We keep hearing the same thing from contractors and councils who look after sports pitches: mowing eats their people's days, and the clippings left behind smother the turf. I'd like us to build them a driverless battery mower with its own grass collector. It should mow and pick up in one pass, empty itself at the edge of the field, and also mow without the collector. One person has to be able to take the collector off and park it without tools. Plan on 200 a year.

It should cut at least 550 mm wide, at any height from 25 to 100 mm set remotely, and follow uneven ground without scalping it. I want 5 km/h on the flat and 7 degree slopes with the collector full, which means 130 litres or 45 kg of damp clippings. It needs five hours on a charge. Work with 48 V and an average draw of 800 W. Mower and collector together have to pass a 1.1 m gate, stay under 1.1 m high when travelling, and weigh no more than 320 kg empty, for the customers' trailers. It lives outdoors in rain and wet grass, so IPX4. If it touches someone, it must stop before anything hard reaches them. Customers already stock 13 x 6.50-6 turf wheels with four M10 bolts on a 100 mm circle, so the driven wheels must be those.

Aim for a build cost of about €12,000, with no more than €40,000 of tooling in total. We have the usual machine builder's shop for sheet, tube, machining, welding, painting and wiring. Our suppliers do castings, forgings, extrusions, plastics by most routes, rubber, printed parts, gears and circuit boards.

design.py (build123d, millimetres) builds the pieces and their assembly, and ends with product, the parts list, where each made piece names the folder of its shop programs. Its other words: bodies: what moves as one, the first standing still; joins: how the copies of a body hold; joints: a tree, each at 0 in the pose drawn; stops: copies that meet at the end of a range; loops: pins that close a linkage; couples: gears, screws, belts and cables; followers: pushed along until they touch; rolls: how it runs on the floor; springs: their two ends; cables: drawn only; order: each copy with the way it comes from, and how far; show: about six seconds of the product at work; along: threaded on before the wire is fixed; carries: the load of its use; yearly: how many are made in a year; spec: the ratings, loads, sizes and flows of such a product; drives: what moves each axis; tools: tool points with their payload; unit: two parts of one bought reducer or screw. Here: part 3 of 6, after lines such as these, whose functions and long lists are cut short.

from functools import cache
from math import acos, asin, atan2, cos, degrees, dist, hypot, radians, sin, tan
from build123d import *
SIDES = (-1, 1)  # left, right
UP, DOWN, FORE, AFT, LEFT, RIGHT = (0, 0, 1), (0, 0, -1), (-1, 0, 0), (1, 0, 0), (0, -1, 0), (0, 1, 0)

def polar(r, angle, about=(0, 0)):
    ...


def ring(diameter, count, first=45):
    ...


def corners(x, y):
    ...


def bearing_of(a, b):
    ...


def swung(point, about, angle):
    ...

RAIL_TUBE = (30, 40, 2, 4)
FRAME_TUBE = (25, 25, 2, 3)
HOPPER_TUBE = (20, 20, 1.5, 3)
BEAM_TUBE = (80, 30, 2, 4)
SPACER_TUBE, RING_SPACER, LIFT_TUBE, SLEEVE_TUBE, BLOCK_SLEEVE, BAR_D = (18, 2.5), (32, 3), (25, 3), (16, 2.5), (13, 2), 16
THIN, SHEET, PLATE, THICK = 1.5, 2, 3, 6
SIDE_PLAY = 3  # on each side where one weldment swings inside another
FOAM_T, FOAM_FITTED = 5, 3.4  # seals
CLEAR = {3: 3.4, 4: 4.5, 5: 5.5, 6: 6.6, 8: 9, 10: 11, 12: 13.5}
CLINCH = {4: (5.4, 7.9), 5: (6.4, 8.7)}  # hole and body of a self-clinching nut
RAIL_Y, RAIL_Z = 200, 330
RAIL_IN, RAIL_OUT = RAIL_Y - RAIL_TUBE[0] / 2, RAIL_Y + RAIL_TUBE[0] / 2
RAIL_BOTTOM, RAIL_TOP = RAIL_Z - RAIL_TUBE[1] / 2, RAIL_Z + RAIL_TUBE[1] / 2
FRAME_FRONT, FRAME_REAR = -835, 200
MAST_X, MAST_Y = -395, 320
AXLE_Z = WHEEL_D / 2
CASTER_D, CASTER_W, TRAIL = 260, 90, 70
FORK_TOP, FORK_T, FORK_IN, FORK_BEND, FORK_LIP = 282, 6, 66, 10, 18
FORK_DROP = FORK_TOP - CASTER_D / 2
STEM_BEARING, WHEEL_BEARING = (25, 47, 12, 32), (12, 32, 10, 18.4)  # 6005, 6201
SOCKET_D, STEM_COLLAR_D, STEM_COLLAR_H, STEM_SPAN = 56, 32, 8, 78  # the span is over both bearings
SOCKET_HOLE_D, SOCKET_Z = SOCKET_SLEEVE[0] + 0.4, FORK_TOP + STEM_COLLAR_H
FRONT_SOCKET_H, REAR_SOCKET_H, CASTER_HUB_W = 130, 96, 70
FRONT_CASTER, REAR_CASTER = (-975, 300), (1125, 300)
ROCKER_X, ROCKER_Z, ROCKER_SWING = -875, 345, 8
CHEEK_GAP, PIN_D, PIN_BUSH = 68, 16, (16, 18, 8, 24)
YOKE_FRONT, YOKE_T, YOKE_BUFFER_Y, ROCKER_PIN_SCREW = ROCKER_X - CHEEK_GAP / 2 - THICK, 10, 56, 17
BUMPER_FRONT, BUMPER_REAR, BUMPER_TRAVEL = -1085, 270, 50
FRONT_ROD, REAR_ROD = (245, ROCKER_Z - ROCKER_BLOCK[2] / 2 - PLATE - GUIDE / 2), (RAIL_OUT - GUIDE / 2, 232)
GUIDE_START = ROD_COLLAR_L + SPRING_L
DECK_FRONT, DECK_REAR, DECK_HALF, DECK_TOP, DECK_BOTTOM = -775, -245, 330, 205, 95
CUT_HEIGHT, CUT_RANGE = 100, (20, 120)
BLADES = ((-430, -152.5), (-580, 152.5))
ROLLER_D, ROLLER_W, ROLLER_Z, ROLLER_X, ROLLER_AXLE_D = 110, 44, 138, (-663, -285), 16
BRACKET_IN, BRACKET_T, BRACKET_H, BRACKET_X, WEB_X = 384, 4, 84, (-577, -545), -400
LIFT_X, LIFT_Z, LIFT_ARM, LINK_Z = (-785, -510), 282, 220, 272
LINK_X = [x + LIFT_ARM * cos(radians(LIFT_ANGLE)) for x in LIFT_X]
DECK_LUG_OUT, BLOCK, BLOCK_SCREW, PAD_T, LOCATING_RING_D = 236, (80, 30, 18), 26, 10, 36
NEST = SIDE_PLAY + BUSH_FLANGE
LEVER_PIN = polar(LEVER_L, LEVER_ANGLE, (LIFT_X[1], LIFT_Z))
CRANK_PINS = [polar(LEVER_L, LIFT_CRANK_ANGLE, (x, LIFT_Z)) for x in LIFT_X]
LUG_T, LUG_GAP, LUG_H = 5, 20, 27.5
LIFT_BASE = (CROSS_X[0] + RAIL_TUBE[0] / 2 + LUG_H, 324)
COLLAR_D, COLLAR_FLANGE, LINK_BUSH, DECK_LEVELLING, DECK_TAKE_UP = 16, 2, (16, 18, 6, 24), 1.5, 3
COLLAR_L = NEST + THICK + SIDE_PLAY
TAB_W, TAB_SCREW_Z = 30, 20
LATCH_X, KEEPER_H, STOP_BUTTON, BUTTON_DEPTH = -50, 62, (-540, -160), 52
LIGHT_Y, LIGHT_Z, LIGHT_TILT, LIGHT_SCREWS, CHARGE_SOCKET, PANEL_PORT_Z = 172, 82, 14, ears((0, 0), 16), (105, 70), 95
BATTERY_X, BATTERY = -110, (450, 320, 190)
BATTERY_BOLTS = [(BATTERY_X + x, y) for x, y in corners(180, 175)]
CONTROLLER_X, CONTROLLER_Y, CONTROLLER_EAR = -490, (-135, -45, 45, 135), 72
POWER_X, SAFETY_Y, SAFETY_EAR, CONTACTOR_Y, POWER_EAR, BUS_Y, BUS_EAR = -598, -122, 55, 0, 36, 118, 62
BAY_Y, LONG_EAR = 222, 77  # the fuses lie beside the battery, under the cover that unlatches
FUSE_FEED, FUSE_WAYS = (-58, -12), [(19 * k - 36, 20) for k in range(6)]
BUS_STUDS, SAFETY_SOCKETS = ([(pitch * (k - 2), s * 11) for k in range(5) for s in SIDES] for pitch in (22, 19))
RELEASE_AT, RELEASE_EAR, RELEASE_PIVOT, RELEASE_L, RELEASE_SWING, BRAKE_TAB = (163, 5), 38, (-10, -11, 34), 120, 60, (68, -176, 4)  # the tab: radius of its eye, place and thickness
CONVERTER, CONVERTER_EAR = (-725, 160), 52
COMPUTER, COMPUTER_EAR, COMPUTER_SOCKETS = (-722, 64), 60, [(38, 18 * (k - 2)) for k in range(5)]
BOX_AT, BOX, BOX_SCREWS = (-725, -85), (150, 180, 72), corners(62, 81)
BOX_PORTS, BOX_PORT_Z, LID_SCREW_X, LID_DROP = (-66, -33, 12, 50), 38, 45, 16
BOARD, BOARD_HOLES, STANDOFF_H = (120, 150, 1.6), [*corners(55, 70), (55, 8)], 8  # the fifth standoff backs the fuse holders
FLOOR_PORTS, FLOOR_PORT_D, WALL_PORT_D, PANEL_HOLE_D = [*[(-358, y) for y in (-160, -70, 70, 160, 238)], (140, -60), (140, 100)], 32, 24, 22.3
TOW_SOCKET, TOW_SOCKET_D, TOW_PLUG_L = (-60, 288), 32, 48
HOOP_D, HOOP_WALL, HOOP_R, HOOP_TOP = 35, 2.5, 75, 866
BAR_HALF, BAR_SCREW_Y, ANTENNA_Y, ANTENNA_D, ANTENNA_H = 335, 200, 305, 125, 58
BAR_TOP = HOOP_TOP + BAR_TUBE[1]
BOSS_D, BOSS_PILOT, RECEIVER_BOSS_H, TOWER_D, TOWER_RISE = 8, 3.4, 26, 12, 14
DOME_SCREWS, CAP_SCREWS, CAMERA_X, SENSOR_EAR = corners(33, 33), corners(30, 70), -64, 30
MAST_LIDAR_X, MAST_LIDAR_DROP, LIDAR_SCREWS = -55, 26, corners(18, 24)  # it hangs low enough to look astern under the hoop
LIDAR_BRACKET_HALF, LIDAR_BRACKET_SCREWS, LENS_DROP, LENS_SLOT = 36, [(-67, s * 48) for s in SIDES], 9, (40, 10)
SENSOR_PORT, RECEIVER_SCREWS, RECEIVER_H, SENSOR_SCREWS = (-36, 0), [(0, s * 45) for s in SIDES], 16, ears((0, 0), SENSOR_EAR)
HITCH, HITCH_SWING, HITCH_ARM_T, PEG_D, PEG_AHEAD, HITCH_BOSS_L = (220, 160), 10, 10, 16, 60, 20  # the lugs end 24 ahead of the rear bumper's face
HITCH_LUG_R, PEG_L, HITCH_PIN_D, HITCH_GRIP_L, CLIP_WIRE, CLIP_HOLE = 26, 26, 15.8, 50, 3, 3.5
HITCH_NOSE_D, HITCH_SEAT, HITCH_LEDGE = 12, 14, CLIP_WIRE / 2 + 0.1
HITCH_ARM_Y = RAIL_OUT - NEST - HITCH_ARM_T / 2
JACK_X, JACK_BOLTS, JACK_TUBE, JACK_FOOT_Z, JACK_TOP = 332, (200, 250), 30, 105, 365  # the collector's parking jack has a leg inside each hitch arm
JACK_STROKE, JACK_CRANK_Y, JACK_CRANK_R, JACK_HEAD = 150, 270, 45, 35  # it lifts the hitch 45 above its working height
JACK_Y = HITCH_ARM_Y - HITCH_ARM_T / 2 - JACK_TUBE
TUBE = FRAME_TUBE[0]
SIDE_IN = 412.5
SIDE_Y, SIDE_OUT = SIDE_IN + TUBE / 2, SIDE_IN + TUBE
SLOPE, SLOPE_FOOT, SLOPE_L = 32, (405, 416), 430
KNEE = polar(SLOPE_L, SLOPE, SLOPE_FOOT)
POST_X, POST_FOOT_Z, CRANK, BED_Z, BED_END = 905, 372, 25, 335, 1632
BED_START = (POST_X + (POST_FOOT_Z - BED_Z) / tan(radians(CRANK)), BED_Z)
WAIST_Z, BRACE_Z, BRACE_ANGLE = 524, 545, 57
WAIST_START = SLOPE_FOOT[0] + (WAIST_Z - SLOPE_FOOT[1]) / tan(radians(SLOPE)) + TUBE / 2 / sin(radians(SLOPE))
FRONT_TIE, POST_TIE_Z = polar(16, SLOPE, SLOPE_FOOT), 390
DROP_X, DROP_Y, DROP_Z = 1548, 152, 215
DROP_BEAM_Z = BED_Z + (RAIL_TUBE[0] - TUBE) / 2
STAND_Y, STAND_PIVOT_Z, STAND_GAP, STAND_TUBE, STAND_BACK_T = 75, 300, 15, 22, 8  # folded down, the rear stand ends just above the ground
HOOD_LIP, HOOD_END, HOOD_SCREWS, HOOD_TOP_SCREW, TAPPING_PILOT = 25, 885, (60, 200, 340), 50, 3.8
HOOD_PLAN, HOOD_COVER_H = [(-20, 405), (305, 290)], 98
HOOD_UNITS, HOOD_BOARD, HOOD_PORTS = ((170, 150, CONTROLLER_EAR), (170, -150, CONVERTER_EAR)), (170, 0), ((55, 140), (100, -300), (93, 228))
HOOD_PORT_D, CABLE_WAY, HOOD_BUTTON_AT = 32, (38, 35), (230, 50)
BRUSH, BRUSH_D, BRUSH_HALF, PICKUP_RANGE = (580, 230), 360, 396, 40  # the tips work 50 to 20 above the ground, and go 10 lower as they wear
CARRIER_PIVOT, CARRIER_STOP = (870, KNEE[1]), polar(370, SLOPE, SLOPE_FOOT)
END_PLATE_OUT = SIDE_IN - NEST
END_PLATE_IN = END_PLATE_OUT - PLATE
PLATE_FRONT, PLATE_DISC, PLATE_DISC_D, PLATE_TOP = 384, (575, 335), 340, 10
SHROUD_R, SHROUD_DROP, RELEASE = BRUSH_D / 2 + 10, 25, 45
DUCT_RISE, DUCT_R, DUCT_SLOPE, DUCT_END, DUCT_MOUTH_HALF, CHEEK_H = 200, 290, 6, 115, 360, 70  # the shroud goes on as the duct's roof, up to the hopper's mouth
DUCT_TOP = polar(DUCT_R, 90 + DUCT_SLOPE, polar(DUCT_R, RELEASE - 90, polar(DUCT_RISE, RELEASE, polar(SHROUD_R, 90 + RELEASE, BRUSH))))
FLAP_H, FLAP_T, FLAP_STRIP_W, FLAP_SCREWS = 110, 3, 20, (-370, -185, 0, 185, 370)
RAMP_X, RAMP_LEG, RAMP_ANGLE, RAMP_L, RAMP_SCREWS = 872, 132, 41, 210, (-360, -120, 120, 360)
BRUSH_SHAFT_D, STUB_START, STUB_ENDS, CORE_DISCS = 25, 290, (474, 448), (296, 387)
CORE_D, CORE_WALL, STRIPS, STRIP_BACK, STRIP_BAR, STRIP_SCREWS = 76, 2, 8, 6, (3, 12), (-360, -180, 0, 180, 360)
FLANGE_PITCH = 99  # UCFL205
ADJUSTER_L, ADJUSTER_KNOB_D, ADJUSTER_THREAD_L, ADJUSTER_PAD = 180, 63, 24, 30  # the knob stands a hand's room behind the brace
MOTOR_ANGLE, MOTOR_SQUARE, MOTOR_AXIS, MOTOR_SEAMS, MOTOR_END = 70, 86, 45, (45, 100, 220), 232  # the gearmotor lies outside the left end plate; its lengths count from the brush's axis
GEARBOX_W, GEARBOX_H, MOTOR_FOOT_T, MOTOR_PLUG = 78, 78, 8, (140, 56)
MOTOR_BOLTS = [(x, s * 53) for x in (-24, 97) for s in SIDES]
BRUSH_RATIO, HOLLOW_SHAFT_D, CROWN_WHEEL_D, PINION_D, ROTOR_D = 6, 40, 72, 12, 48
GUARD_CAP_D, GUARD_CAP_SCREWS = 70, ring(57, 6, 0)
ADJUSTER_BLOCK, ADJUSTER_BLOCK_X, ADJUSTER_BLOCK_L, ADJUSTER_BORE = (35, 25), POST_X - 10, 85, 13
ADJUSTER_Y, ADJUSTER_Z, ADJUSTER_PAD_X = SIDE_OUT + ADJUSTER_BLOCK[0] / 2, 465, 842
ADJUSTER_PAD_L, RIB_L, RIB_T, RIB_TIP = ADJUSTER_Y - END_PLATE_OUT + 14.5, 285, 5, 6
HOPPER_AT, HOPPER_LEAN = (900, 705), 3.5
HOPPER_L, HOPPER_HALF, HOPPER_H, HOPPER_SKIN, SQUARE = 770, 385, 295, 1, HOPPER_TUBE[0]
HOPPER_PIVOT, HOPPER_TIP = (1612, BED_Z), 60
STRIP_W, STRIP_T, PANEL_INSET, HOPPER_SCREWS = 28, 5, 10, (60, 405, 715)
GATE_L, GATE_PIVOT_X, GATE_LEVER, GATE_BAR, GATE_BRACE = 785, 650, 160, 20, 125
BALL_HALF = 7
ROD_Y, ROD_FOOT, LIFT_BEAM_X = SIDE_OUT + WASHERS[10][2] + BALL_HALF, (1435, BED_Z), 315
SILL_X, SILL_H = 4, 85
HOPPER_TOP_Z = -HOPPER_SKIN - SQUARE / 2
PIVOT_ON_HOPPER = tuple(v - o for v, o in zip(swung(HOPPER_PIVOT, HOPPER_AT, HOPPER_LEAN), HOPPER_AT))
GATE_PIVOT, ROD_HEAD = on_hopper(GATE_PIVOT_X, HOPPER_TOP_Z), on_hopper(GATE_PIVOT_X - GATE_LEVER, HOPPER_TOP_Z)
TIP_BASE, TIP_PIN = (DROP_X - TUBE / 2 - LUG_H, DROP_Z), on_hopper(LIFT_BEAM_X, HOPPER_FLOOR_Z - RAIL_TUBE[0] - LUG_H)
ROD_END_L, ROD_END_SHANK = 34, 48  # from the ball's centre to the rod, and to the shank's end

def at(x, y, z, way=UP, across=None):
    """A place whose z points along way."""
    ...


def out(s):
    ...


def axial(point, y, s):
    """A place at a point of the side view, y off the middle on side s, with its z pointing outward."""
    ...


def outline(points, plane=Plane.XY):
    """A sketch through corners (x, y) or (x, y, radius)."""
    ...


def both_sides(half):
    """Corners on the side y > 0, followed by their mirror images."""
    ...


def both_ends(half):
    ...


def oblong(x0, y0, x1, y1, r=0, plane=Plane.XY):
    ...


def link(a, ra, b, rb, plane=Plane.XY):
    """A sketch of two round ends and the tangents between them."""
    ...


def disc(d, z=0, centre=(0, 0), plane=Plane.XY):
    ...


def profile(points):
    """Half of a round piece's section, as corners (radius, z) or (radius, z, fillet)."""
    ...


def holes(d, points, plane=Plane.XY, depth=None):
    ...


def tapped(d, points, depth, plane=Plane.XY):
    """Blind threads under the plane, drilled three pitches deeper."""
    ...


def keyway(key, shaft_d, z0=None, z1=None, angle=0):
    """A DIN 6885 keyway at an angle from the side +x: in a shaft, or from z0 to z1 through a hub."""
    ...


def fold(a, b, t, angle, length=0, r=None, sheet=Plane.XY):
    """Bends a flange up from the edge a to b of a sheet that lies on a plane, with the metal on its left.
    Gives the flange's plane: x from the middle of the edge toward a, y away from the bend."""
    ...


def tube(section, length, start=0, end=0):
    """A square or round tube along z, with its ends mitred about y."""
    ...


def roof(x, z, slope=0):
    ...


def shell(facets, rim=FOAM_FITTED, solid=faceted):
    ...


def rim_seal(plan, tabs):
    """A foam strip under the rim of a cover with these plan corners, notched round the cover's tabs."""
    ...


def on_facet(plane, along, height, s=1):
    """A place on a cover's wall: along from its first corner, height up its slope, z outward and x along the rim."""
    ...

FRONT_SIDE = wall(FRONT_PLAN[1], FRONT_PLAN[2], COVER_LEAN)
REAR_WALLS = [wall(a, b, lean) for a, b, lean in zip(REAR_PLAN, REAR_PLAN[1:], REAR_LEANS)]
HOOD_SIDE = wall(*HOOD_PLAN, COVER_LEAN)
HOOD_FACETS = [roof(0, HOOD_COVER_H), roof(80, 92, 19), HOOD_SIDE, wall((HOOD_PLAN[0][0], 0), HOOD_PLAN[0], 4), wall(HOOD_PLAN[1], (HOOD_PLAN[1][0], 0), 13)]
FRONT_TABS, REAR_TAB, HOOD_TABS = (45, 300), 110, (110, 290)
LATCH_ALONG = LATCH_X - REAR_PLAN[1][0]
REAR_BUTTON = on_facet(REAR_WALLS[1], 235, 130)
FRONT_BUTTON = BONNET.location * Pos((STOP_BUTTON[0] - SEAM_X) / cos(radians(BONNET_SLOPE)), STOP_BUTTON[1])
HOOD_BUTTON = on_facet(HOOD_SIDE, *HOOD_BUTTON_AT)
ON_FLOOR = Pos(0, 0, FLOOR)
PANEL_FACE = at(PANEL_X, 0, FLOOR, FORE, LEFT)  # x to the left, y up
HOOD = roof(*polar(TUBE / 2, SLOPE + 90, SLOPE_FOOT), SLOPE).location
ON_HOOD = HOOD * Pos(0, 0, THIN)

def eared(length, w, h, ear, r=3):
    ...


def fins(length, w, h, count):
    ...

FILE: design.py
@cache
def make_controller():
    with BuildPart() as part:
        eared(130, 76, 42, CONTROLLER_EAR)
        fins(80, 70, 42, 7)
        for s in SIDES:
            extrude(oblong(s * 53 - 8, -26, s * 53 + 8, 26, 2, Plane.XY.offset(42)), 10)  # sockets
    return part.part


@cache
def make_converter():
    with BuildPart() as part:
        eared(90, 74, 32, CONVERTER_EAR)
        fins(56, 70, 32, 7)
    return part.part


@cache
def make_computer():
    with BuildPart() as part:
        eared(104, 90, 36, COMPUTER_EAR)
        fins(50, 80, 36, 8)
        extrude([disc(12, 36, p) for p in COMPUTER_SOCKETS], 12)  # M12 sockets
    return part.part


@cache
def make_safety_controller():
    with BuildPart() as part:
        eared(96, 44, 38, SAFETY_EAR)
        extrude([disc(12, 38, p) for p in SAFETY_SOCKETS], 12)  # M12 sockets
    return part.part


@cache
def make_chopper():
    with BuildPart() as part:
        eared(140, 60, 32, LONG_EAR)
        fins(70, 56, 32, 6)
        for s in SIDES:
            extrude(disc(6, 32, (-58, s * 14)), 12)
    return part.part


@cache
def make_release_base():
    """The sheath of the brakes' Bowden cable bears on its end +x; its latch and its switch lie inside"""
    slot = Plane(RELEASE_PIVOT)
    with BuildPart() as part:
        eared(60, 38, 52, RELEASE_EAR)
        extrude(oblong(-30, -4.2, 18, 4.2, plane=slot.offset(-14)), 40, mode=Mode.SUBTRACT)
        extrude(disc(8, plane=Plane(RELEASE_PIVOT, z_dir=LEFT)), 5, both=True)
    return part.part


@cache
def make_release_lever():
    """Its origin lies on its pivot."""
    with BuildPart() as part:
        extrude(link((0, 0), 12, (-RELEASE_L, 0), 8, Plane.XZ), 4, both=True)
        holes(8.1, [(0, 0)], Plane.XZ)
    return part.part


def studs(h):
    for s in SIDES:
        extrude(disc(8, h, (s * 17, 0)), 12)


@cache
def make_contactor():
    with BuildPart() as part:
        eared(56, 44, 62, POWER_EAR, 10)
        studs(62)
    return part.part


@cache
def make_fuse():
    with BuildPart() as part:
        eared(58, 28, 24, POWER_EAR)
        studs(24)
    return part.part


@cache
def make_bus_block():
    """One stud for each return."""
    with BuildPart() as part:
        eared(110, 44, 20, BUS_EAR)
        extrude([disc(6, 20, p) for p in BUS_STUDS], 12)
    return part.part


@cache
def make_fuse_block():
    """One feed, and a fuse and a stud for each way."""
    with BuildPart() as part:
        eared(140, 64, 20, LONG_EAR)
        extrude([disc(8, 20, FUSE_FEED), *[disc(5, 20, p) for p in FUSE_WAYS]], 12)
        extrude([oblong(x - 4.5, -26, x + 4.5, 4, 1, Plane.XY.offset(20)) for x, _ in FUSE_WAYS], 18)
    return part.part


@cache
def make_receiver():
    with BuildPart() as part:
        eared(76, 56, RECEIVER_H, RECEIVER_SCREWS[1][1])
        holes(4, SENSOR_SCREWS, Plane.XY.offset(RECEIVER_H), 8)
    return part.part


@cache
def make_imu():
    with BuildPart() as part:
        eared(44, 38, 24, SENSOR_EAR)
    return part.part


@cache
def make_camera():
    with BuildPart() as part:
        eared(46, 28, 2 * LENS_DROP, SENSOR_EAR)
        extrude(disc(14, 14, (0, LENS_DROP), Plane.XZ), 6)
    return part.part


@cache
def make_battery():
    length, w, h = BATTERY
    with BuildPart() as part:
        extrude(oblong(-length / 2, -w / 2, length / 2, w / 2, 12), h)
        extrude(oblong(-200, -w / 2 - 25, 200, w / 2 + 25, 5), 4)
        holes(CLEAR[8], [(x - BATTERY_X, y) for x, y in BATTERY_BOLTS])
        extrude(oblong(-70, 135, 70, 170, 5, Plane.YZ.offset(-length / 2)), -18)  # power and data plugs
        for s in SIDES:
            extrude(oblong(s * 150 - 20, -60, s * 150 + 20, 60, 10, Plane.XY.offset(h)), -22, mode=Mode.SUBTRACT)  # grips
    return part.part


def tray(half_x, half_y, height):
    """Four sides folded up; gives their planes: rear, right, front, left."""
    x, y = half_x - 2 * THIN, half_y - 2 * THIN
    extrude(oblong(-x, -y, x, y), THIN)
    edges = (((x, 0.5 - y), (x, y - 0.5)), ((x - 0.5, y), (0.5 - x, y)), ((-x, y - 0.5), (-x, 0.5 - y)), ((0.5 - x, -y), (x - 0.5, -y)))
    return [fold(a, b, THIN, 90, height - 2 * THIN) for a, b in edges]


@cache
def make_control_box():
    """The slits at its corners are closed with sealant, which is left out"""
    with BuildPart() as part:
        rear, right, front, left = tray(BOX[0] / 2, BOX[1] / 2, BOX[2] - THIN - FOAM_FITTED)
        holes(WALL_PORT_D, [(-y, BOX_PORT_Z - 2 * THIN) for y in BOX_PORTS], rear, 3)
        for side in (left, right):
            holes(2.7, [(s * LID_SCREW_X, BOX[2] - 10 - 2 * THIN) for s in SIDES], side, 3)
        holes(CLEAR[4], BOX_SCREWS, depth=3)
        holes(4.2, BOARD_HOLES, depth=3)
    return part.part


@cache
def make_box_lid():
    with BuildPart() as part:
        rear, right, front, left = tray(BOX[0] / 2 + THIN + 0.3, BOX[1] / 2 + THIN, LID_DROP)
        for side in (left, right):
            holes(4, [(s * LID_SCREW_X, 10 - 2 * THIN) for s in SIDES], side, 3)
    return part.part


@cache
def make_lid_gasket():
    with BuildPart() as part:
        extrude(oblong(-BOX[0] / 2, -BOX[1] / 2, BOX[0] / 2, BOX[1] / 2, 3), FOAM_T)
        extrude(oblong(9 - BOX[0] / 2, 9 - BOX[1] / 2, BOX[0] / 2 - 9, BOX[1] / 2 - 9, 3), FOAM_T, mode=Mode.SUBTRACT)
    return part.part


@cache
def make_board():
    length, w, t = BOARD
    with BuildPart() as part:
        extrude(oblong(-length / 2, -w / 2, length / 2, w / 2), t)
        holes(3.2, BOARD_HOLES)
    return part.part


# ---------------------------------------------------------------- collector frame


@cache
def make_slope_tube():
    with BuildPart() as part:
        tube(FRAME_TUBE, SLOPE_L, end=SLOPE / 2)
        holes(TAPPING_PILOT, [(0, s) for s in HOOD_SCREWS], Plane.YZ.offset(TUBE / 2), 4)
        holes(SLEEVE_TUBE[0], [(0, dist(SLOPE_FOOT, CARRIER_STOP))], Plane.XZ)
    return part.part


@cache
def make_crown_tube():
    with BuildPart() as part:
        tube(FRAME_TUBE, POST_X - KNEE[0], -SLOPE / 2, 45)
        holes(TAPPING_PILOT, [(0, HOOD_TOP_SCREW)], Plane.YZ.offset(TUBE / 2), 4)
        holes(SLEEVE_TUBE[0], [(0, CARRIER_PIVOT[0] - KNEE[0])], Plane.XZ)
    return part.part


@cache
def make_post():
    with BuildPart() as part:
        tube(FRAME_TUBE, KNEE[1] - POST_FOOT_Z, -45, (CRANK - 90) / 2)
    return part.part


@cache
def make_crank_tube():
    with BuildPart() as part:
        tube(FRAME_TUBE, dist((POST_X, POST_FOOT_Z), BED_START), (90 - CRANK) / 2, -CRANK / 2)
    return part.part


@cache
def make_bed_rail():
    with BuildPart() as part:
        tube(FRAME_TUBE, BED_END - BED_START[0], start=CRANK / 2)
        holes(SLEEVE_TUBE[0], [(0, x - BED_START[0]) for x in (ROD_FOOT[0], HOPPER_PIVOT[0])], Plane.XZ)
    return part.part


@cache
def make_waist_rail():
    with BuildPart() as part:
        tube(FRAME_TUBE, POST_X - TUBE / 2 - WAIST_START, start=90 - SLOPE)
    return part.part


def brace_length():
    return (BRACE_Z - BED_Z - TUBE / 2) / sin(radians(BRACE_ANGLE))


@cache
def make_brace():
    with BuildPart() as part:
        tube(FRAME_TUBE, brace_length(), -BRACE_ANGLE, 90 - BRACE_ANGLE)
    return part.part


@cache
def make_cross_tube():
    """The holes underneath take the ramp's screws in the rear one, and drain the front one"""
    with BuildPart() as part:
        tube(FRAME_TUBE, 2 * SIDE_IN)
        holes(TAPPING_PILOT, [(0, SIDE_IN + y) for y in RAMP_SCREWS], Plane.XZ.offset(TUBE / 2), 4)
    return part.part


@cache
def make_drop_beam():
    with BuildPart() as part:
        tube(RAIL_TUBE, 2 * SIDE_IN)
    return part.part


@cache
def make_drop_post():
    with BuildPart() as part:
        tube(FRAME_TUBE, BED_Z - DROP_Z)
    return part.part


@cache
def make_drop_bar():
    with BuildPart() as part:
        tube(FRAME_TUBE, 2 * DROP_Y - TUBE)
    return part.part


@cache
def make_caster_beam():
    with BuildPart() as part:
        tube(BEAM_TUBE, 2 * SIDE_OUT)
        holes(SOCKET_HOLE_D, [(0, SIDE_OUT + s * REAR_CASTER[1]) for s in SIDES], Plane.XZ)
    return part.part


@cache
def make_rest_pad():
    with BuildPart() as part:
        extrude(oblong(-15, -15, 15, 15, 4), PAD_T)
        holes(6, [(0, 0)])
    return part.part


@cache
def make_hitch_arm():
    """Its nose straddles the peg and ends the pitch; it passes under the bumper, and its head wraps the front cross tube."""
    tie = (FRONT_TIE[0] - HITCH[0], FRONT_TIE[1] - HITCH[1])
    head = lambda a, b: polar(b, SLOPE + 90, polar(a, SLOPE, tie))
    flank = lambda r, s: polar(PEG_D / 2, 180 + s * (HITCH_SWING + 90), polar(r, 180 + s * HITCH_SWING))
    seat, tip, root, nose = TUBE / 2 + 0.1, PEG_AHEAD + 12, PEG_AHEAD - 10, 30
    with BuildPart() as part:
        extrude(outline([(*flank(tip, 1), 2), (2 - tip, -nose, 5), (95, -nose, 40), (*head(-6, -34), 20), (*head(32, -28), 10), (*head(32, 11), 2), head(seat, 11), head(seat, -seat), head(-seat, -seat), head(-seat, 11), (*head(-32, 11), 2),
                         (68, nose - 2, 12), (2 - tip, nose, 5), (*flank(tip, -1), 2), (*flank(root, -1), 4), (*flank(root, 1), 4)]), HITCH_ARM_T)
        holes(PIN_BUSH[1], [(0, 0)])
        holes(CLEAR[8], [(JACK_X - HITCH[0], z - HITCH[1]) for z in JACK_BOLTS])
    return part.part


HITCH_SHOULDER_Y = HITCH_ARM_Y - HITCH_ARM_T / 2 - SIDE_PLAY
CLIP_Z = RAIL_OUT + THICK + HITCH_BOSS_L + CLIP_WIRE / 2 - HITCH_SHOULDER_Y


def hitch_pin_section():
    """z outward from its shoulder. Its point draws the holes into line, and the waist of its grip takes two fingers."""
    r, nose, tip, seat = HITCH_PIN_D / 2, HITCH_NOSE_D / 2, CLIP_Z + 12, RAIL_OUT + THICK + HITCH_SEAT + 0.1 - HITCH_SHOULDER_Y
    return [(0, -HITCH_GRIP_L), (14, -HITCH_GRIP_L), (15, 1 - HITCH_GRIP_L), (15, 8 - HITCH_GRIP_L), (9, 8 - HITCH_GRIP_L), (9, -5), (14, -5), (14, 0), (r, 0), (r, seat),
            (nose, seat + r - nose), (nose, tip - 7), (nose - 2, tip), (0, tip)]


@cache
def make_hitch_pin():
    with BuildPart() as part:
        revolve(profile(hitch_pin_section()), Axis.Z)
        holes(CLIP_HOLE, [(0, CLIP_Z)], Plane.YZ)
    return part.part


@cache
def make_jack_body():
    """z up from the ground. A cross shaft turns both screws; the crank lies outboard on the right and is drawn at rest"""
    half, shaft = JACK_TUBE / 2, Plane((0, 0, JACK_TOP - 20), x_dir=AFT, z_dir=RIGHT)
    with BuildPart() as part:
        extrude(disc(20, plane=shaft), JACK_Y, both=True)
        for s in SIDES:
            leg = Plane((0, s * JACK_Y, 0), x_dir=(s, 0, 0), z_dir=UP)
            extrude(oblong(-half, -half, half, half, 3, leg.offset(JACK_FOOT_Z + 15)), JACK_TOP - JACK_FOOT_Z - 15)
            extrude(oblong(-12.6, -12.6, 12.6, 12.6, 2, leg), JACK_TOP - JACK_HEAD, mode=Mode.SUBTRACT)
            extrude(oblong(-12, half, 12, JACK_TUBE, plane=leg.offset(JACK_BOLTS[0] - 12)), JACK_BOLTS[1] - JACK_BOLTS[0] + 24)
            holes(8, [(0, -s * z) for z in JACK_BOLTS], Plane(axial((0, 0), JACK_Y + JACK_TUBE, s)), 14)
        extrude(disc(12, JACK_Y, plane=shaft), JACK_CRANK_Y - JACK_Y)
        extrude(link((0, 0), 8, (0, JACK_CRANK_R), 7, shaft.offset(JACK_CRANK_Y)), 5)
        extrude(disc(20, JACK_CRANK_Y + 5, (0, JACK_CRANK_R), shaft), 55)
    return part.part


@cache
def make_jack_leg():
    """Both inner legs, with a strap from foot to foot."""
    with BuildPart() as part:
        extrude(oblong(-15, -JACK_Y, 15, JACK_Y, plane=Plane.XY.offset(JACK_FOOT_Z)), 4)
        for s in SIDES:
            foot = Plane((0, s * JACK_Y, JACK_FOOT_Z))
            extrude(disc(80, plane=foot), 4)
            extrude(oblong(-12.5, -12.5, 12.5, 12.5, 2, foot), JACK_TOP - JACK_FOOT_Z - JACK_HEAD)
    return part.part


STAND_DROP, STAND_MIDDLE = DROP_BEAM_Z - STAND_PIVOT_Z, STAND_BACK_T + 1 + STAND_TUBE / 2


@cache
def make_stand_bracket():
    """x to the right, y down from its screws, z forward from its pad. Its spring catch locks the leg up and down, and is left out"""
    half, front = STAND_TUBE / 2, 2 * STAND_MIDDLE - STAND_BACK_T
    cheek = lambda z: oblong(-half - 6, STAND_DROP - 16, half + 6, STAND_DROP + 30, 4, Plane.XY.offset(z))
    with BuildPart() as part:
        extrude([oblong(-BLOCK[0] / 2, -BLOCK[1] / 2, BLOCK[0] / 2, STAND_DROP - 10, 6), cheek(0)], STAND_BACK_T)
        extrude(cheek(front), 4)
        extrude(oblong(-half - 5, STAND_DROP - 10, -half - 0.2, STAND_DROP + 26), front)
        extrude(disc(10, 0, (0, STAND_DROP)), front)
        holes(CLEAR[8], [(s * BLOCK_SCREW, 0) for s in SIDES])
    return part.part


@cache
def make_stand_leg():
    """Its origin lies on its pivot; folded up, it points along x."""
    half, length = STAND_TUBE / 2, STAND_PIVOT_Z - STAND_GAP
    with BuildPart() as part:
        extrude(outline(both_sides([(-half, half, half - 0.5), (length, half)])), half, both=True)
        extrude(oblong(-20, -25, 20, 25, 6, Plane.YZ.offset(length)), -4)
        holes(10.1, [(0, 0)])
    return part.part


@cache
def make_hood():
    knee = SLOPE_L + TUBE / 2 * tan(radians(SLOPE / 2))
    bend = 3 * tan(radians(SLOPE / 2))
    flat_start = KNEE[0] - TUBE / 2 * tan(radians(SLOPE / 2)) + bend
    with BuildPart() as part:
        extrude(oblong(-HOOD_LIP, -SIDE_OUT, knee - bend, SIDE_OUT), THIN)
        top, flat = fold((knee - bend, -SIDE_IN), (knee - bend, SIDE_IN), THIN, -SLOPE, r=3), HOOD_END - 3 - THIN - flat_start
        extrude(oblong(-SIDE_OUT, 0, SIDE_OUT, flat, plane=top), THIN)
        fold((SIDE_IN, flat), (-SIDE_IN, flat), THIN, 90, 12, 3, top)
        holes(CLEAR[5], [(x, s * SIDE_Y) for x in HOOD_SCREWS for s in SIDES], depth=3)
        holes(CLEAR[5], [(s * SIDE_Y, KNEE[0] + HOOD_TOP_SCREW - flat_start) for s in SIDES], top, 3)
        holes(CLINCH[4][0], [(x + s * ear, y) for x, y, ear in HOOD_UNITS for s in SIDES], depth=3)
        holes(4.2, [(HOOD_BOARD[0] + x, HOOD_BOARD[1] + y) for x, y in BOARD_HOLES], depth=3)
        holes(HOOD_PORT_D, HOOD_PORTS, depth=3)
    return part.part

@cache
def make_hood_cover():
    with BuildPart() as part:
        shell(HOOD_FACETS)
        for place in (on_facet(HOOD_SIDE, along, TAB_SCREW_Z, s) for s in SIDES for along in HOOD_TABS):
            holes(CLEAR[5], [(0, 0)], Plane(place), 6)
        holes(PANEL_HOLE_D, [(0, 0)], Plane(HOOD_BUTTON), 6)  # the collector's stop button
    return part.part


@cache
def make_hood_seal():
    with BuildPart() as part:
        rim_seal(HOOD_PLAN, [(HOOD_SIDE, along) for along in HOOD_TABS])
    return part.part


@cache
def make_adjuster_block():
    """Lies across the right post and its brace; z rearward, tapped at its front"""
    w, h = ADJUSTER_BLOCK
    with BuildPart() as part:
        extrude(oblong(-w / 2, -h / 2, w / 2, h / 2), ADJUSTER_BLOCK_L)
        holes(12, [(0, 0)])
        holes(ADJUSTER_BORE, [(0, 0)], Plane.XY.offset(ADJUSTER_BLOCK_L), ADJUSTER_BLOCK_L - ADJUSTER_THREAD_L)
    return part.part


@cache
def make_hand_screw():
    with BuildPart() as part:
        revolve(profile([(0, 0), (6, 0), (6, -ADJUSTER_L, 5.9), (0, -ADJUSTER_L)]), Axis.Z)
        revolve(profile([(0, 0), (13, 0), (13, 18), (ADJUSTER_KNOB_D / 2, 22), (ADJUSTER_KNOB_D / 2, 40, 4), (0, 40)]), Axis.Z)
        holes(20, ring(ADJUSTER_KNOB_D + 8, 7))
    return part.part


# ---------------------------------------------------------------- brush carrier: plates are drawn about the brush's axis


def about_brush(x, z, *radius):
    return (x - BRUSH[0], z - BRUSH[1], *radius)


def on_slope(along, above):
    return polar(above, SLOPE + 90, polar(along, SLOPE, SLOPE_FOOT))


def end_plate():
    pivot, stop, rear = about_brush(*CARRIER_PIVOT), about_brush(*CARRIER_STOP), CARRIER_PIVOT[0] + 12
    corner = [(PLATE_FRONT, 205, 15), (500, 205), (700, 380), (rear - 12, 478, 15), (rear, CARRIER_PIVOT[1]), (CARRIER_PIVOT[0], KNEE[1] + PLATE_TOP),
              (KNEE[0] - PLATE_TOP * tan(radians(SLOPE / 2)), KNEE[1] + PLATE_TOP, 20), (*on_slope(62, PLATE_TOP), 5), (450, 395, 15), (PLATE_FRONT, 385, 15)]
    extrude(outline([about_brush(*p) for p in corner]), PLATE)
    extrude([disc(PLATE_DISC_D, 0, about_brush(*PLATE_DISC)), disc(24, 0, pivot)], PLATE)
    holes(46, [about_brush(*FRONT_TIE)])
    extrude(link((0, 0), 16, (0, -100), 16), PLATE, mode=Mode.SUBTRACT)  # the shaft's way in
    extrude(link(stop, COLLAR_D / 2, polar(30, bearing_of(stop, pivot) + 90, stop), 14), PLATE, mode=Mode.SUBTRACT)  # meets the stop when raised
    holes(LINK_BUSH[1], [pivot])


@cache
def make_drive_plate():
    with BuildPart() as part:
        end_plate()
        holes(CLEAR[8], [swung(p, (0, 0), MOTOR_ANGLE) for p in MOTOR_BOLTS])
        extrude(outline([about_brush(*on_slope(HOOD_PORTS[1][0] + x, z), 12) for x, z in both_ends([(CABLE_WAY[0] / 2, 30), (CABLE_WAY[0] / 2, -CABLE_WAY[1])])]), PLATE, mode=Mode.SUBTRACT)  # cable way
    return part.part


@cache
def make_idler_plate():
    with BuildPart() as part:
        end_plate()
        extrude(disc(ADJUSTER_PAD + 20, 0, about_brush(ADJUSTER_PAD_X - ADJUSTER_PAD / 2, ADJUSTER_Z)), PLATE)  # carries the pad
        holes(12.5, [(s * FLANGE_PITCH / 2, 0) for s in SIDES])
    return part.part


@cache
def make_adjuster_pad():
    with BuildPart() as part:
        extrude(oblong(-ADJUSTER_PAD / 2, -ADJUSTER_PAD / 2, ADJUSTER_PAD / 2, ADJUSTER_PAD / 2), ADJUSTER_PAD_L)
    return part.part


@cache
def make_adjuster_gusset():
    """Takes the hand screw's thrust from the pad into the idler plate's plane, and ends over the shroud's weld. x rearward from the pad, y outward"""
    with BuildPart() as part:
        extrude(outline([(0, 0), (0, ADJUSTER_PAD_L - 5), (-20, ADJUSTER_PAD_L - 5, 20), (-RIB_L, RIB_TIP, 3), (-RIB_L, 0)]), RIB_T)
    return part.part


@cache
def make_shroud():
    """x across the collector, y up from the brush's axis, z toward the brush."""
    with BuildPart() as part:
        extrude(oblong(-END_PLATE_IN, -SHROUD_DROP, END_PLATE_IN, 0), THIN)
        rise = fold((END_PLATE_IN, 0), (-END_PLATE_IN, 0), THIN, 90 - RELEASE, DUCT_RISE, SHROUD_R)
        fold((END_PLATE_IN, DUCT_RISE), (-END_PLATE_IN, DUCT_RISE), THIN, RELEASE - DUCT_SLOPE, DUCT_END, DUCT_R, rise)
        holes(CLEAR[5], [(x, FLAP_STRIP_W / 2 - SHROUD_DROP) for x in FLAP_SCREWS], depth=3)
    return part.part


CHEEK_ANGLE = bearing_of((0, DUCT_MOUTH_HALF), (DUCT_END, END_PLATE_IN))


@cache
def make_duct_cheek():
    """Hangs under the roof and narrows the stream to the hopper's mouth"""
    length = DUCT_END / cos(radians(CHEEK_ANGLE)) - 1
    with BuildPart() as part:
        extrude(outline([(0, 0), (0, -CHEEK_H, 3), (length - 28, -CHEEK_H, 10), (length, 0)]), THIN)
    return part.part


def flap_band(height, t):
    """x across the collector, y up from the row of screws."""
    extrude(oblong(2 - END_PLATE_IN, FLAP_STRIP_W / 2 - height, END_PLATE_IN - 2, FLAP_STRIP_W / 2, 3), t)
    holes(CLEAR[5], [(x, 0) for x in FLAP_SCREWS])


@cache
def make_flap():
    """Turns what the brush throws forward up into the shroud."""
    with BuildPart() as part:
        flap_band(FLAP_H, FLAP_T)
    return part.part


@cache
def make_flap_strip():
    with BuildPart() as part:
        flap_band(FLAP_STRIP_W, SHEET)
    return part.part


@cache
def make_carrier_tube():
    """Takes the left end plate's weight across to the hand screw."""
    with BuildPart() as part:
        tube(RAIL_TUBE, 2 * END_PLATE_IN)
    return part.part


@cache
def make_ramp():
    """Closes the duct's floor from the brush to the hopper's sill. Its foot lies under the rear cross tube; x rearward from the first bend."""
    half = END_PLATE_IN - NEST
    with BuildPart() as part:
        extrude(oblong(0, -half, POST_X + TUBE / 2 - RAMP_X, half), SHEET)
        leg = fold((0, half), (0, -half), SHEET, 90 + HOPPER_LEAN, RAMP_LEG)
        fold((half, RAMP_LEG), (-half, RAMP_LEG), SHEET, -90 - HOPPER_LEAN - RAMP_ANGLE, RAMP_L, 2 * SHEET, leg)
        holes(CLEAR[5], [(POST_X - RAMP_X, y) for y in RAMP_SCREWS], depth=3)
    return part.part


BRUSH_KEY = (8, 7, 50, STUB_ENDS[0] - STUB_START - 29)


@cache
def make_drive_stub():
    """z outward."""
    with BuildPart() as part:
        extrude(disc(BRUSH_SHAFT_D), STUB_ENDS[0] - STUB_START)
        keyway(BRUSH_KEY, BRUSH_SHAFT_D)
    return part.part


@cache
def make_idler_stub():
    with BuildPart() as part:
        extrude(disc(BRUSH_SHAFT_D), STUB_ENDS[1] - STUB_START)
    return part.part


@cache
def make_brush_core():
    with BuildPart() as part:
        tube((CORE_D, CORE_WALL), 2 * BRUSH_HALF)
        for k in range(STRIPS):
            holes(TAPPING_PILOT, [(0, BRUSH_HALF + z) for z in STRIP_SCREWS], Plane.YZ.rotated((0, 0, 360 * k / STRIPS)).offset(CORE_D / 2), 4)
    return part.part


@cache
def make_core_disc():
    with BuildPart() as part:
        extrude(disc(CORE_D - 2 * CORE_WALL - 0.4), THICK)
        holes(BRUSH_SHAFT_D + 0.3, [(0, 0)])
    return part.part


@cache
def make_bristle_strip():
    """A moulded back with two rows of tufts, along z."""
    back, tip, tufts = CORE_D / 2 + STRIP_BACK, BRUSH_D / 2, 36
    with BuildPart() as part:
        extrude(oblong(CORE_D / 2 - 3, -13, back, 13, plane=Plane.XY.offset(-BRUSH_HALF)), 2 * BRUSH_HALF)
        holes(CORE_D, [(0, 0)])
        rows = []
        for s in SIDES:
            root, end = (back - 1, s * 9), polar(tip - 0.1, s * 90 / STRIPS)
            tuft = outline([(root[0], root[1] - 2.5), (end[0], end[1] - 1.5), (end[0], end[1] + 1.5), (root[0], root[1] + 2.5)])
            rows += [Pos(0, 0, -BRUSH_HALF + (k + 0.42 + 0.25 * s) * 2 * BRUSH_HALF / tufts) * tuft for k in range(tufts)]
        extrude(rows, 4)
        holes(CLEAR[5], [(0, z) for z in STRIP_SCREWS], Plane.YZ.offset(back), 8)
    return part.part


@cache
def make_strip_bar():
    """Lies between the tufts and clamps a strip's back to the core along its whole length"""
    t, w = STRIP_BAR
    with BuildPart() as part:
        extrude(oblong(0, -w / 2, t, w / 2, plane=Plane.XY.offset(-BRUSH_HALF)), 2 * BRUSH_HALF)
        holes(5, [(0, z) for z in STRIP_SCREWS], Plane.YZ)
    return part.part


@cache
def make_flange_housing():
    with BuildPart() as part:
        for s in SIDES:
            extrude(link((0, 0), 34, (s * FLANGE_PITCH / 2, 0), 15.5), 14)
        extrude(disc(64), 27)
        holes(34.2, [(0, 0)])
        holes(16, [(s * FLANGE_PITCH / 2, 0) for s in SIDES])
    return part.part


@cache
def make_bearing_insert():
    with BuildPart() as part:
        extrude(disc(34, 1.5), 34)
        holes(BRUSH_SHAFT_D + 0.02, [(0, 0)])
        holes(6, [(0, 31.5)], Plane.XZ.offset(17), 8)
    return part.part


MOTOR_LINE = Plane((0, 0, MOTOR_AXIS), x_dir=RIGHT, z_dir=AFT)


@cache
def make_brush_motor():
    """Foot, bevel gearbox, adapter and square motor in a row along x; z outward from the end plate."""
    half, box, (neck, flange, lid) = MOTOR_SQUARE / 2, GEARBOX_W / 2, MOTOR_SEAMS
    square = lambda x, inset=0: oblong(inset - half, inset - half, half - inset, half - inset, 4, MOTOR_LINE.offset(x))
    with BuildPart() as part:
        extrude(outline(both_sides([(-half, 64, 18), (flange + 12, 64, 10)])), MOTOR_FOOT_T)
        extrude(outline(both_sides([(-box - 2, box, 16), (neck, box)])), GEARBOX_H)
        extrude(square(neck), flange - neck - 1)
        extrude(square(neck, 1), MOTOR_END - neck)
        extrude(square(flange), lid - flange - 1)
        extrude(square(lid), MOTOR_END - lid)
        extrude([disc(22, flange + 12, p, MOTOR_LINE) for p in corners(half - 4, half - 4)], MOTOR_END, mode=Mode.SUBTRACT)
        extrude([disc(9, flange + 12, p, MOTOR_LINE) for p in corners(half - 7, half - 7)], 6)  # the motor's own screws
        extrude(oblong(MOTOR_PLUG[0] - 24, half - 1, MOTOR_PLUG[0], MOTOR_PLUG[1] + 10, 4, Plane.XY.offset(MOTOR_AXIS)), 10, both=True)  # angled plug
        holes(CLEAR[8], MOTOR_BOLTS)
        holes(4, GUARD_CAP_SCREWS, Plane.XY.offset(GEARBOX_H), 8)
        holes(HOLLOW_SHAFT_D + 0.2, [(0, 0)])
        extrude(disc(CROWN_WHEEL_D + 1, MOTOR_AXIS - 16), 23, mode=Mode.SUBTRACT)
        extrude(disc(PINION_D + 0.2, plane=MOTOR_LINE), lid, mode=Mode.SUBTRACT)
        extrude(disc(ROTOR_D + 1, flange + 9, plane=MOTOR_LINE), lid - flange - 18, mode=Mode.SUBTRACT)
    return part.part


@cache
def make_brush_rotor():
    """Its pinion is drawn without teeth"""
    flange, lid = MOTOR_SEAMS[1:]
    with BuildPart() as part:
        extrude(disc(PINION_D, 24), lid - 25)
        extrude(disc(ROTOR_D, flange + 10), lid - flange - 20)
    return part.part


@cache
def make_brush_output():
    """The hollow shaft, 25 with a DIN 6885 keyway, carries the brush's left end. Its crown wheel is drawn without teeth"""
    with BuildPart() as part:
        extrude(disc(HOLLOW_SHAFT_D, 1), GEARBOX_H - 3)
        extrude(disc(CROWN_WHEEL_D, MOTOR_AXIS - 15.5), 9)
        holes(BRUSH_SHAFT_D + 0.02, [(0, 0)])
        keyway(BRUSH_KEY, BRUSH_SHAFT_D, 0, GEARBOX_H, -MOTOR_ANGLE)
    return part.part


@cache
def make_guard_cap():
    with BuildPart() as part:
        extrude(disc(GUARD_CAP_D), PLATE)
        holes(CLEAR[4], GUARD_CAP_SCREWS)
    return part.part


# ---------------------------------------------------------------- hopper and tailgate


@cache
def make_hopper_rail():
    with BuildPart() as part:
        tube(HOPPER_TUBE, HOPPER_L)
    return part.part


@cache
def make_roof_rail():
    with BuildPart() as part:
        tube(HOPPER_TUBE, HOPPER_L)
        holes(SLEEVE_TUBE[0], [(0, GATE_PIVOT_X)], Plane.XZ)
    return part.part


OPENING_H = HOPPER_H - HOPPER_SKIN - 2 * SQUARE
HOPPER_IN = HOPPER_HALF - SQUARE


@cache
def make_hopper_post():
    with BuildPart() as part:
        tube(HOPPER_TUBE, OPENING_H)
    return part.part


@cache
def make_hopper_cross_tube():
    with BuildPart() as part:
        tube(HOPPER_TUBE, 2 * HOPPER_IN)
    return part.part


@cache
def make_lift_beam():
    with BuildPart() as part:
        tube(RAIL_TUBE, 2 * HOPPER_IN)
    return part.part


EAR_IN = END_PLATE_OUT - THICK


@cache
def make_pivot_tube():
    with BuildPart() as part:
        tube(HOPPER_TUBE, 2 * EAR_IN)
    return part.part


PIVOT_TUBE_X = PIVOT_ON_HOPPER[0] - 25


@cache
def make_hopper_ear():
    top = -HOPPER_H - PIVOT_ON_HOPPER[1]
    with BuildPart() as part:
        extrude(outline([(-38, top, 2), (-38, 4, 6), (-12, -17, 12), (17, -17, 16), (17, top, 10)]), THICK)
        holes(LINK_BUSH[1], [(0, 0)])
    return part.part


@cache
def make_hopper_roof():
    with BuildPart() as part:
        extrude(oblong(0, -HOPPER_HALF + 1, HOPPER_L, HOPPER_HALF - 1, 3), HOPPER_SKIN)
    return part.part


@cache
def make_hopper_floor():
    with BuildPart() as part:
        extrude(oblong(3, -HOPPER_IN + 0.3, HOPPER_L - 3, HOPPER_IN - 0.3, 2), HOPPER_SKIN)
    return part.part


@cache
def make_hopper_sill():
    """Keeps the heap from sliding out of the mouth. x across the hopper, y up from its floor, z rearward."""
    with BuildPart() as part:
        extrude(oblong(-HOPPER_IN, 0, HOPPER_IN, SILL_H - 2 * THIN), THIN)
        fold((HOPPER_IN, SILL_H - 2 * THIN), (-HOPPER_IN, SILL_H - 2 * THIN), THIN, 90, 10)
    return part.part


@cache
def make_panel_strip():
    with BuildPart() as part:
        extrude(oblong(SQUARE + 4, -STRIP_W / 2, HOPPER_L - SQUARE - 4, STRIP_W / 2), STRIP_T)
        holes(5, [(x, 0) for x in HOPPER_SCREWS])
    return part.part


@cache
def make_side_panel():
    with BuildPart() as part:
        extrude(oblong(SQUARE + 2, 2 - OPENING_H / 2, HOPPER_L - SQUARE - 2, OPENING_H / 2 - 2, 3), THIN)
        holes(CLEAR[5], [(x, s * (OPENING_H - STRIP_W) / 2) for x in HOPPER_SCREWS for s in SIDES])
    return part.part


@cache
def make_gate_arm():
    """Lever, post and diagonal in one; its origin lies on the gate's pivot."""
    rear, low, half = GATE_L - GATE_PIVOT_X, -HOPPER_H - HOPPER_TOP_Z, GATE_BAR / 2
    inner, knee = rear - GATE_BAR, -half - 1.4 * GATE_BRACE
    with BuildPart() as part:
        extrude(outline([(-GATE_LEVER - 14, half + 1, 9), (rear, half + 1), (rear, low), (inner, low, 3), (inner, knee - 32, 3), (inner - GATE_BRACE - 23, -half - 2, 6), (-GATE_LEVER - 14, -half - 2, 9)]), THICK)
        extrude(outline([(inner, -half - 2, 3), (inner, knee, 3), (inner - GATE_BRACE + 16, -half - 24, 8), (inner - GATE_BRACE + 28, -half - 2, 5)]), THICK, mode=Mode.SUBTRACT)
        extrude(disc(30), THICK)
        holes(LINK_BUSH[1], [(0, 0)])
    return part.part


GATE_IN = HOPPER_HALF + NEST


@cache
def make_gate_frame():
    """x across the hopper, z forward."""
    h, bar = HOPPER_H / 2 - 2 * THIN, 24
    window = (2 * GATE_IN - 4 * bar) / 3
    with BuildPart() as part:
        extrude(oblong(-GATE_IN, -h, GATE_IN, h), THIN)
        for s in SIDES:
            fold((s * GATE_IN, s * h), (-s * GATE_IN, s * h), THIN, 90, GATE_L - HOPPER_L - 2 - 2 * THIN)
        for x in (-window - bar, 0, window + bar):
            extrude(oblong(x - window / 2, bar - h, x + window / 2, h - bar, 10), THIN, mode=Mode.SUBTRACT)
    return part.part


@cache
def make_gate_mesh():
    with BuildPart() as part:
        extrude(oblong(-GATE_IN, 2 * THIN - HOPPER_H / 2, GATE_IN, HOPPER_H / 2 - 2 * THIN), -1)
    return part.part


GATE_ROD_L, DRAG_LINK_L = (dist(*eyes) - 2 * ROD_END_L for eyes in ((ROD_FOOT, ROD_HEAD), CRANK_PINS))


@cache
def make_link_rod(length):
    with BuildPart() as part:
        extrude(disc(BAR_D), length)
        tapped(10, [(0, 0)], 20, Plane((0, 0, 0), z_dir=DOWN))
        tapped(10, [(0, 0)], 20, Plane.XY.offset(length))
    return part.part


@cache
def make_rod_end():
    """ISO 12240-4, M10 male; its shank points along z."""
    with BuildPart() as part:
        extrude(disc(28, -5.25, plane=Plane.XZ), 10.5)
        extrude(disc(10, 11), ROD_END_SHANK - 11)
        Sphere(9.55, rotation=(90, 0, 0), mode=Mode.SUBTRACT)
    return part.part


@cache
def make_rod_end_ball():
    with BuildPart() as part:
        Sphere(9.5)
        extrude(disc(20), BALL_HALF, both=True, mode=Mode.INTERSECT)
        holes(10, [(0, 0)])
    return part.part


ROD_STUD_L = ROD_Y - BALL_HALF - GATE_IN - THICK


@cache
def make_rod_stud():
    with BuildPart() as part:
        extrude(disc(BAR_D), ROD_STUD_L)
        tapped(10, [(0, 0)], 20, Plane.XY.offset(ROD_STUD_L))
    return part.part


# ---------------------------------------------------------------- where the pieces stand

FLIP, QUARTER = Rot(180, 0, 0), Rot(0, 0, 90)
DRIVES = [at(0, s * RAIL_OUT, AXLE_Z, out(s)) for s in SIDES]
CASTERS = [Pos(x, s * y, FORK_TOP) for x, y in (FRONT_CASTER, REAR_CASTER) for s in SIDES]
SOCKET_HS = [FRONT_SOCKET_H] * 2 + [REAR_SOCKET_H] * 2
STEM_TOPS = [c * Pos(0, 0, STEM_COLLAR_H + STEM_SPAN) for c in CASTERS]
STEM_SEATS = [p for c, top in zip(CASTERS, STEM_TOPS) for p in (c * Pos(0, 0, STEM_COLLAR_H), top * Pos(0, 0, -STEM_BEARING[2]))]
CASTER_WHEELS = [c * at(TRAIL, 0, -FORK_DROP, LEFT) for c in CASTERS]
WHEEL_SEATS = [w * Pos(0, 0, z) for w in CASTER_WHEELS for z in (CASTER_HUB_W / 2 - WHEEL_BEARING[2], -CASTER_HUB_W / 2)]
RODS = [at(BUMPER_FRONT + PLATE, s * FRONT_ROD[0], FRONT_ROD[1], AFT, RIGHT) for s in SIDES] + [at(BUMPER_REAR - PLATE, s * REAR_ROD[0], REAR_ROD[1], FORE, LEFT) for s in SIDES]
GUIDES = [rod * Pos(0, 0, GUIDE_START) for rod in RODS]
ROCKER_HEAD = at(YOKE_FRONT, 0, ROCKER_Z, FORE, LEFT)
MAST_FEET = [at(MAST_X, s * MAST_Y, RAIL_TOP, UP, (s, 0, 0)) for s in SIDES]
MAST_SOCKETS = [Pos(MAST_X, s * MAST_Y, RAIL_TOP) * Rot(0, 0, -90) for s in SIDES]
SPINDLES = [Pos(x, y, DECK_TOP) * Rot(0, 0, 90 * k) for k, (x, y) in enumerate(BLADES)]
BLADE_PLACES = [p * Pos(0, 0, CUT_HEIGHT - DECK_TOP) for p in SPINDLES]
ROLLERS = [axial((x, ROLLER_Z), BRACKET_IN, s) * FLIP for x in ROLLER_X for s in SIDES]
LIFT_BLOCKS = [Pos(x, s * RAIL_Y, LIFT_Z) for x in LIFT_X for s in SIDES]
LINKS = [axial((x, LINK_Z), DECK_LUG_OUT, s) for x in LINK_X for s in SIDES]
SIDE_PIVOTS = [axial(p, SIDE_IN, s) * FLIP for p in (CARRIER_PIVOT, HOPPER_PIVOT) for s in SIDES]
GATE_PIVOTS = [axial(GATE_PIVOT, HOPPER_HALF, s) for s in SIDES]
PIVOTS = LINKS + SIDE_PIVOTS + GATE_PIVOTS
STOPS = [axial(CARRIER_STOP, SIDE_IN, s) * FLIP for s in SIDES]
ON_COLLAR = Pos(0, 0, COLLAR_L + COLLAR_FLANGE)
LIFT_LINE, TIP_LINE = bearing_of(LIFT_BASE, LEVER_PIN), bearing_of(TIP_BASE, TIP_PIN)
LUGS = ((LIFT_BASE, -90), (TIP_BASE, 90), (TIP_PIN, 180 - HOPPER_LEAN))
EYES = [at(x, -LUG_GAP / 2 - LUG_T, z, LEFT) for x, z in (LIFT_BASE, TIP_BASE, TIP_PIN, LEVER_PIN)]
SAFETY, CONTACTOR, BUS = (ON_FLOOR * Pos(POWER_X, y) * QUARTER for y in (SAFETY_Y, CONTACTOR_Y, BUS_Y))
BRAKE_RELEASE = ON_FLOOR * Pos(*RELEASE_AT) * QUARTER
RELEASE_LEVER = BRAKE_RELEASE * Pos(*RELEASE_PIVOT)
IN_BOX = ON_FLOOR * Pos(*BOX_AT)
BOARDS = [IN_BOX, HOOD * Pos(*HOOD_BOARD)]
FRONT_TAB_SPOTS, HOOD_TAB_SPOTS = ([(along, s) for s in SIDES for along in row] for row in (FRONT_TABS, HOOD_TABS))
COVER_SCREWS = [ON_FLOOR * on_facet(FRONT_SIDE, along, TAB_SCREW_Z, s) for along, s in FRONT_TAB_SPOTS] + [ON_HOOD * on_facet(HOOD_SIDE, along, TAB_SCREW_Z, s) for along, s in HOOD_TAB_SPOTS]
KEEPERS = [ON_FLOOR * on_facet(REAR_WALLS[1], LATCH_ALONG, KEEPER_H, s) for s in SIDES]
BUTTONS = [ON_FLOOR * FRONT_BUTTON, ON_FLOOR * REAR_BUTTON, ON_HOOD * HOOD_BUTTON]
PANEL_PARTS = [PANEL_FACE * Pos(s * CHARGE_SOCKET[0], CHARGE_SOCKET[1]) for s in SIDES]
TOW = at(FRAME_REAR, *TOW_SOCKET, AFT)
MAST_TOP = Pos(MAST_X, 0, BAR_TOP)
HOOP_BACK = at(MAST_X + HOOP_D / 2, 0, HOOP_TOP - HOOP_D / 2, AFT)
DOME = MAST_TOP * Pos(0, 0, PLATE)
RECEIVER = DOME * Pos(0, 0, RECEIVER_BOSS_H) * QUARTER
SENSORS = [MAST_TOP * at(CAMERA_X, 0, 0, DOWN, RIGHT), RECEIVER * Pos(0, 0, RECEIVER_H)]
MAST_LIDAR = MAST_TOP * Pos(MAST_LIDAR_X, 0, -MAST_LIDAR_DROP)
BAR_MOUNTS = [MAST_TOP * Pos(0, s * BAR_SCREW_Y) for s in SIDES]
ANTENNA_POSTS = [MAST_TOP * Pos(0, s * ANTENNA_Y) * Rot(0, 0, -90) for s in SIDES]
HITCH_PINS = [axial(HITCH, HITCH_SHOULDER_Y, s) for s in SIDES]
BRUSH_AXIS = at(BRUSH[0], 0, BRUSH[1], LEFT)
STUBS = [axial(BRUSH, STUB_START, s) for s in SIDES]
STRIP_PLACES = [BRUSH_AXIS * Rot(0, 0, 360 * k / STRIPS) for k in range(STRIPS)]
FLANGE = axial(BRUSH, END_PLATE_OUT, 1)
GEARBOX = axial(BRUSH, END_PLATE_OUT, -1) * Rot(0, 0, MOTOR_ANGLE)
BRUSH_ROTOR = GEARBOX * MOTOR_LINE.location
SHROUD_X = BRUSH[0] - SHROUD_R - THIN
FLAP = at(SHROUD_X, 0, BRUSH[1] - SHROUD_DROP + FLAP_STRIP_W / 2, FORE, LEFT)
DUCT_ROOF, RAMP_Z = roof(*DUCT_TOP, DUCT_SLOPE).location, POST_TIE_Z - TUBE / 2 - SHEET
DUCT_CHEEKS = [DUCT_ROOF * Pos(0, s * END_PLATE_IN) * Rot(0, 0, -s * CHEEK_ANGLE) * at(0, THIN * (s < 0), 0, LEFT) for s in SIDES]
ROD_ANGLE = bearing_of(ROD_FOOT, ROD_HEAD)
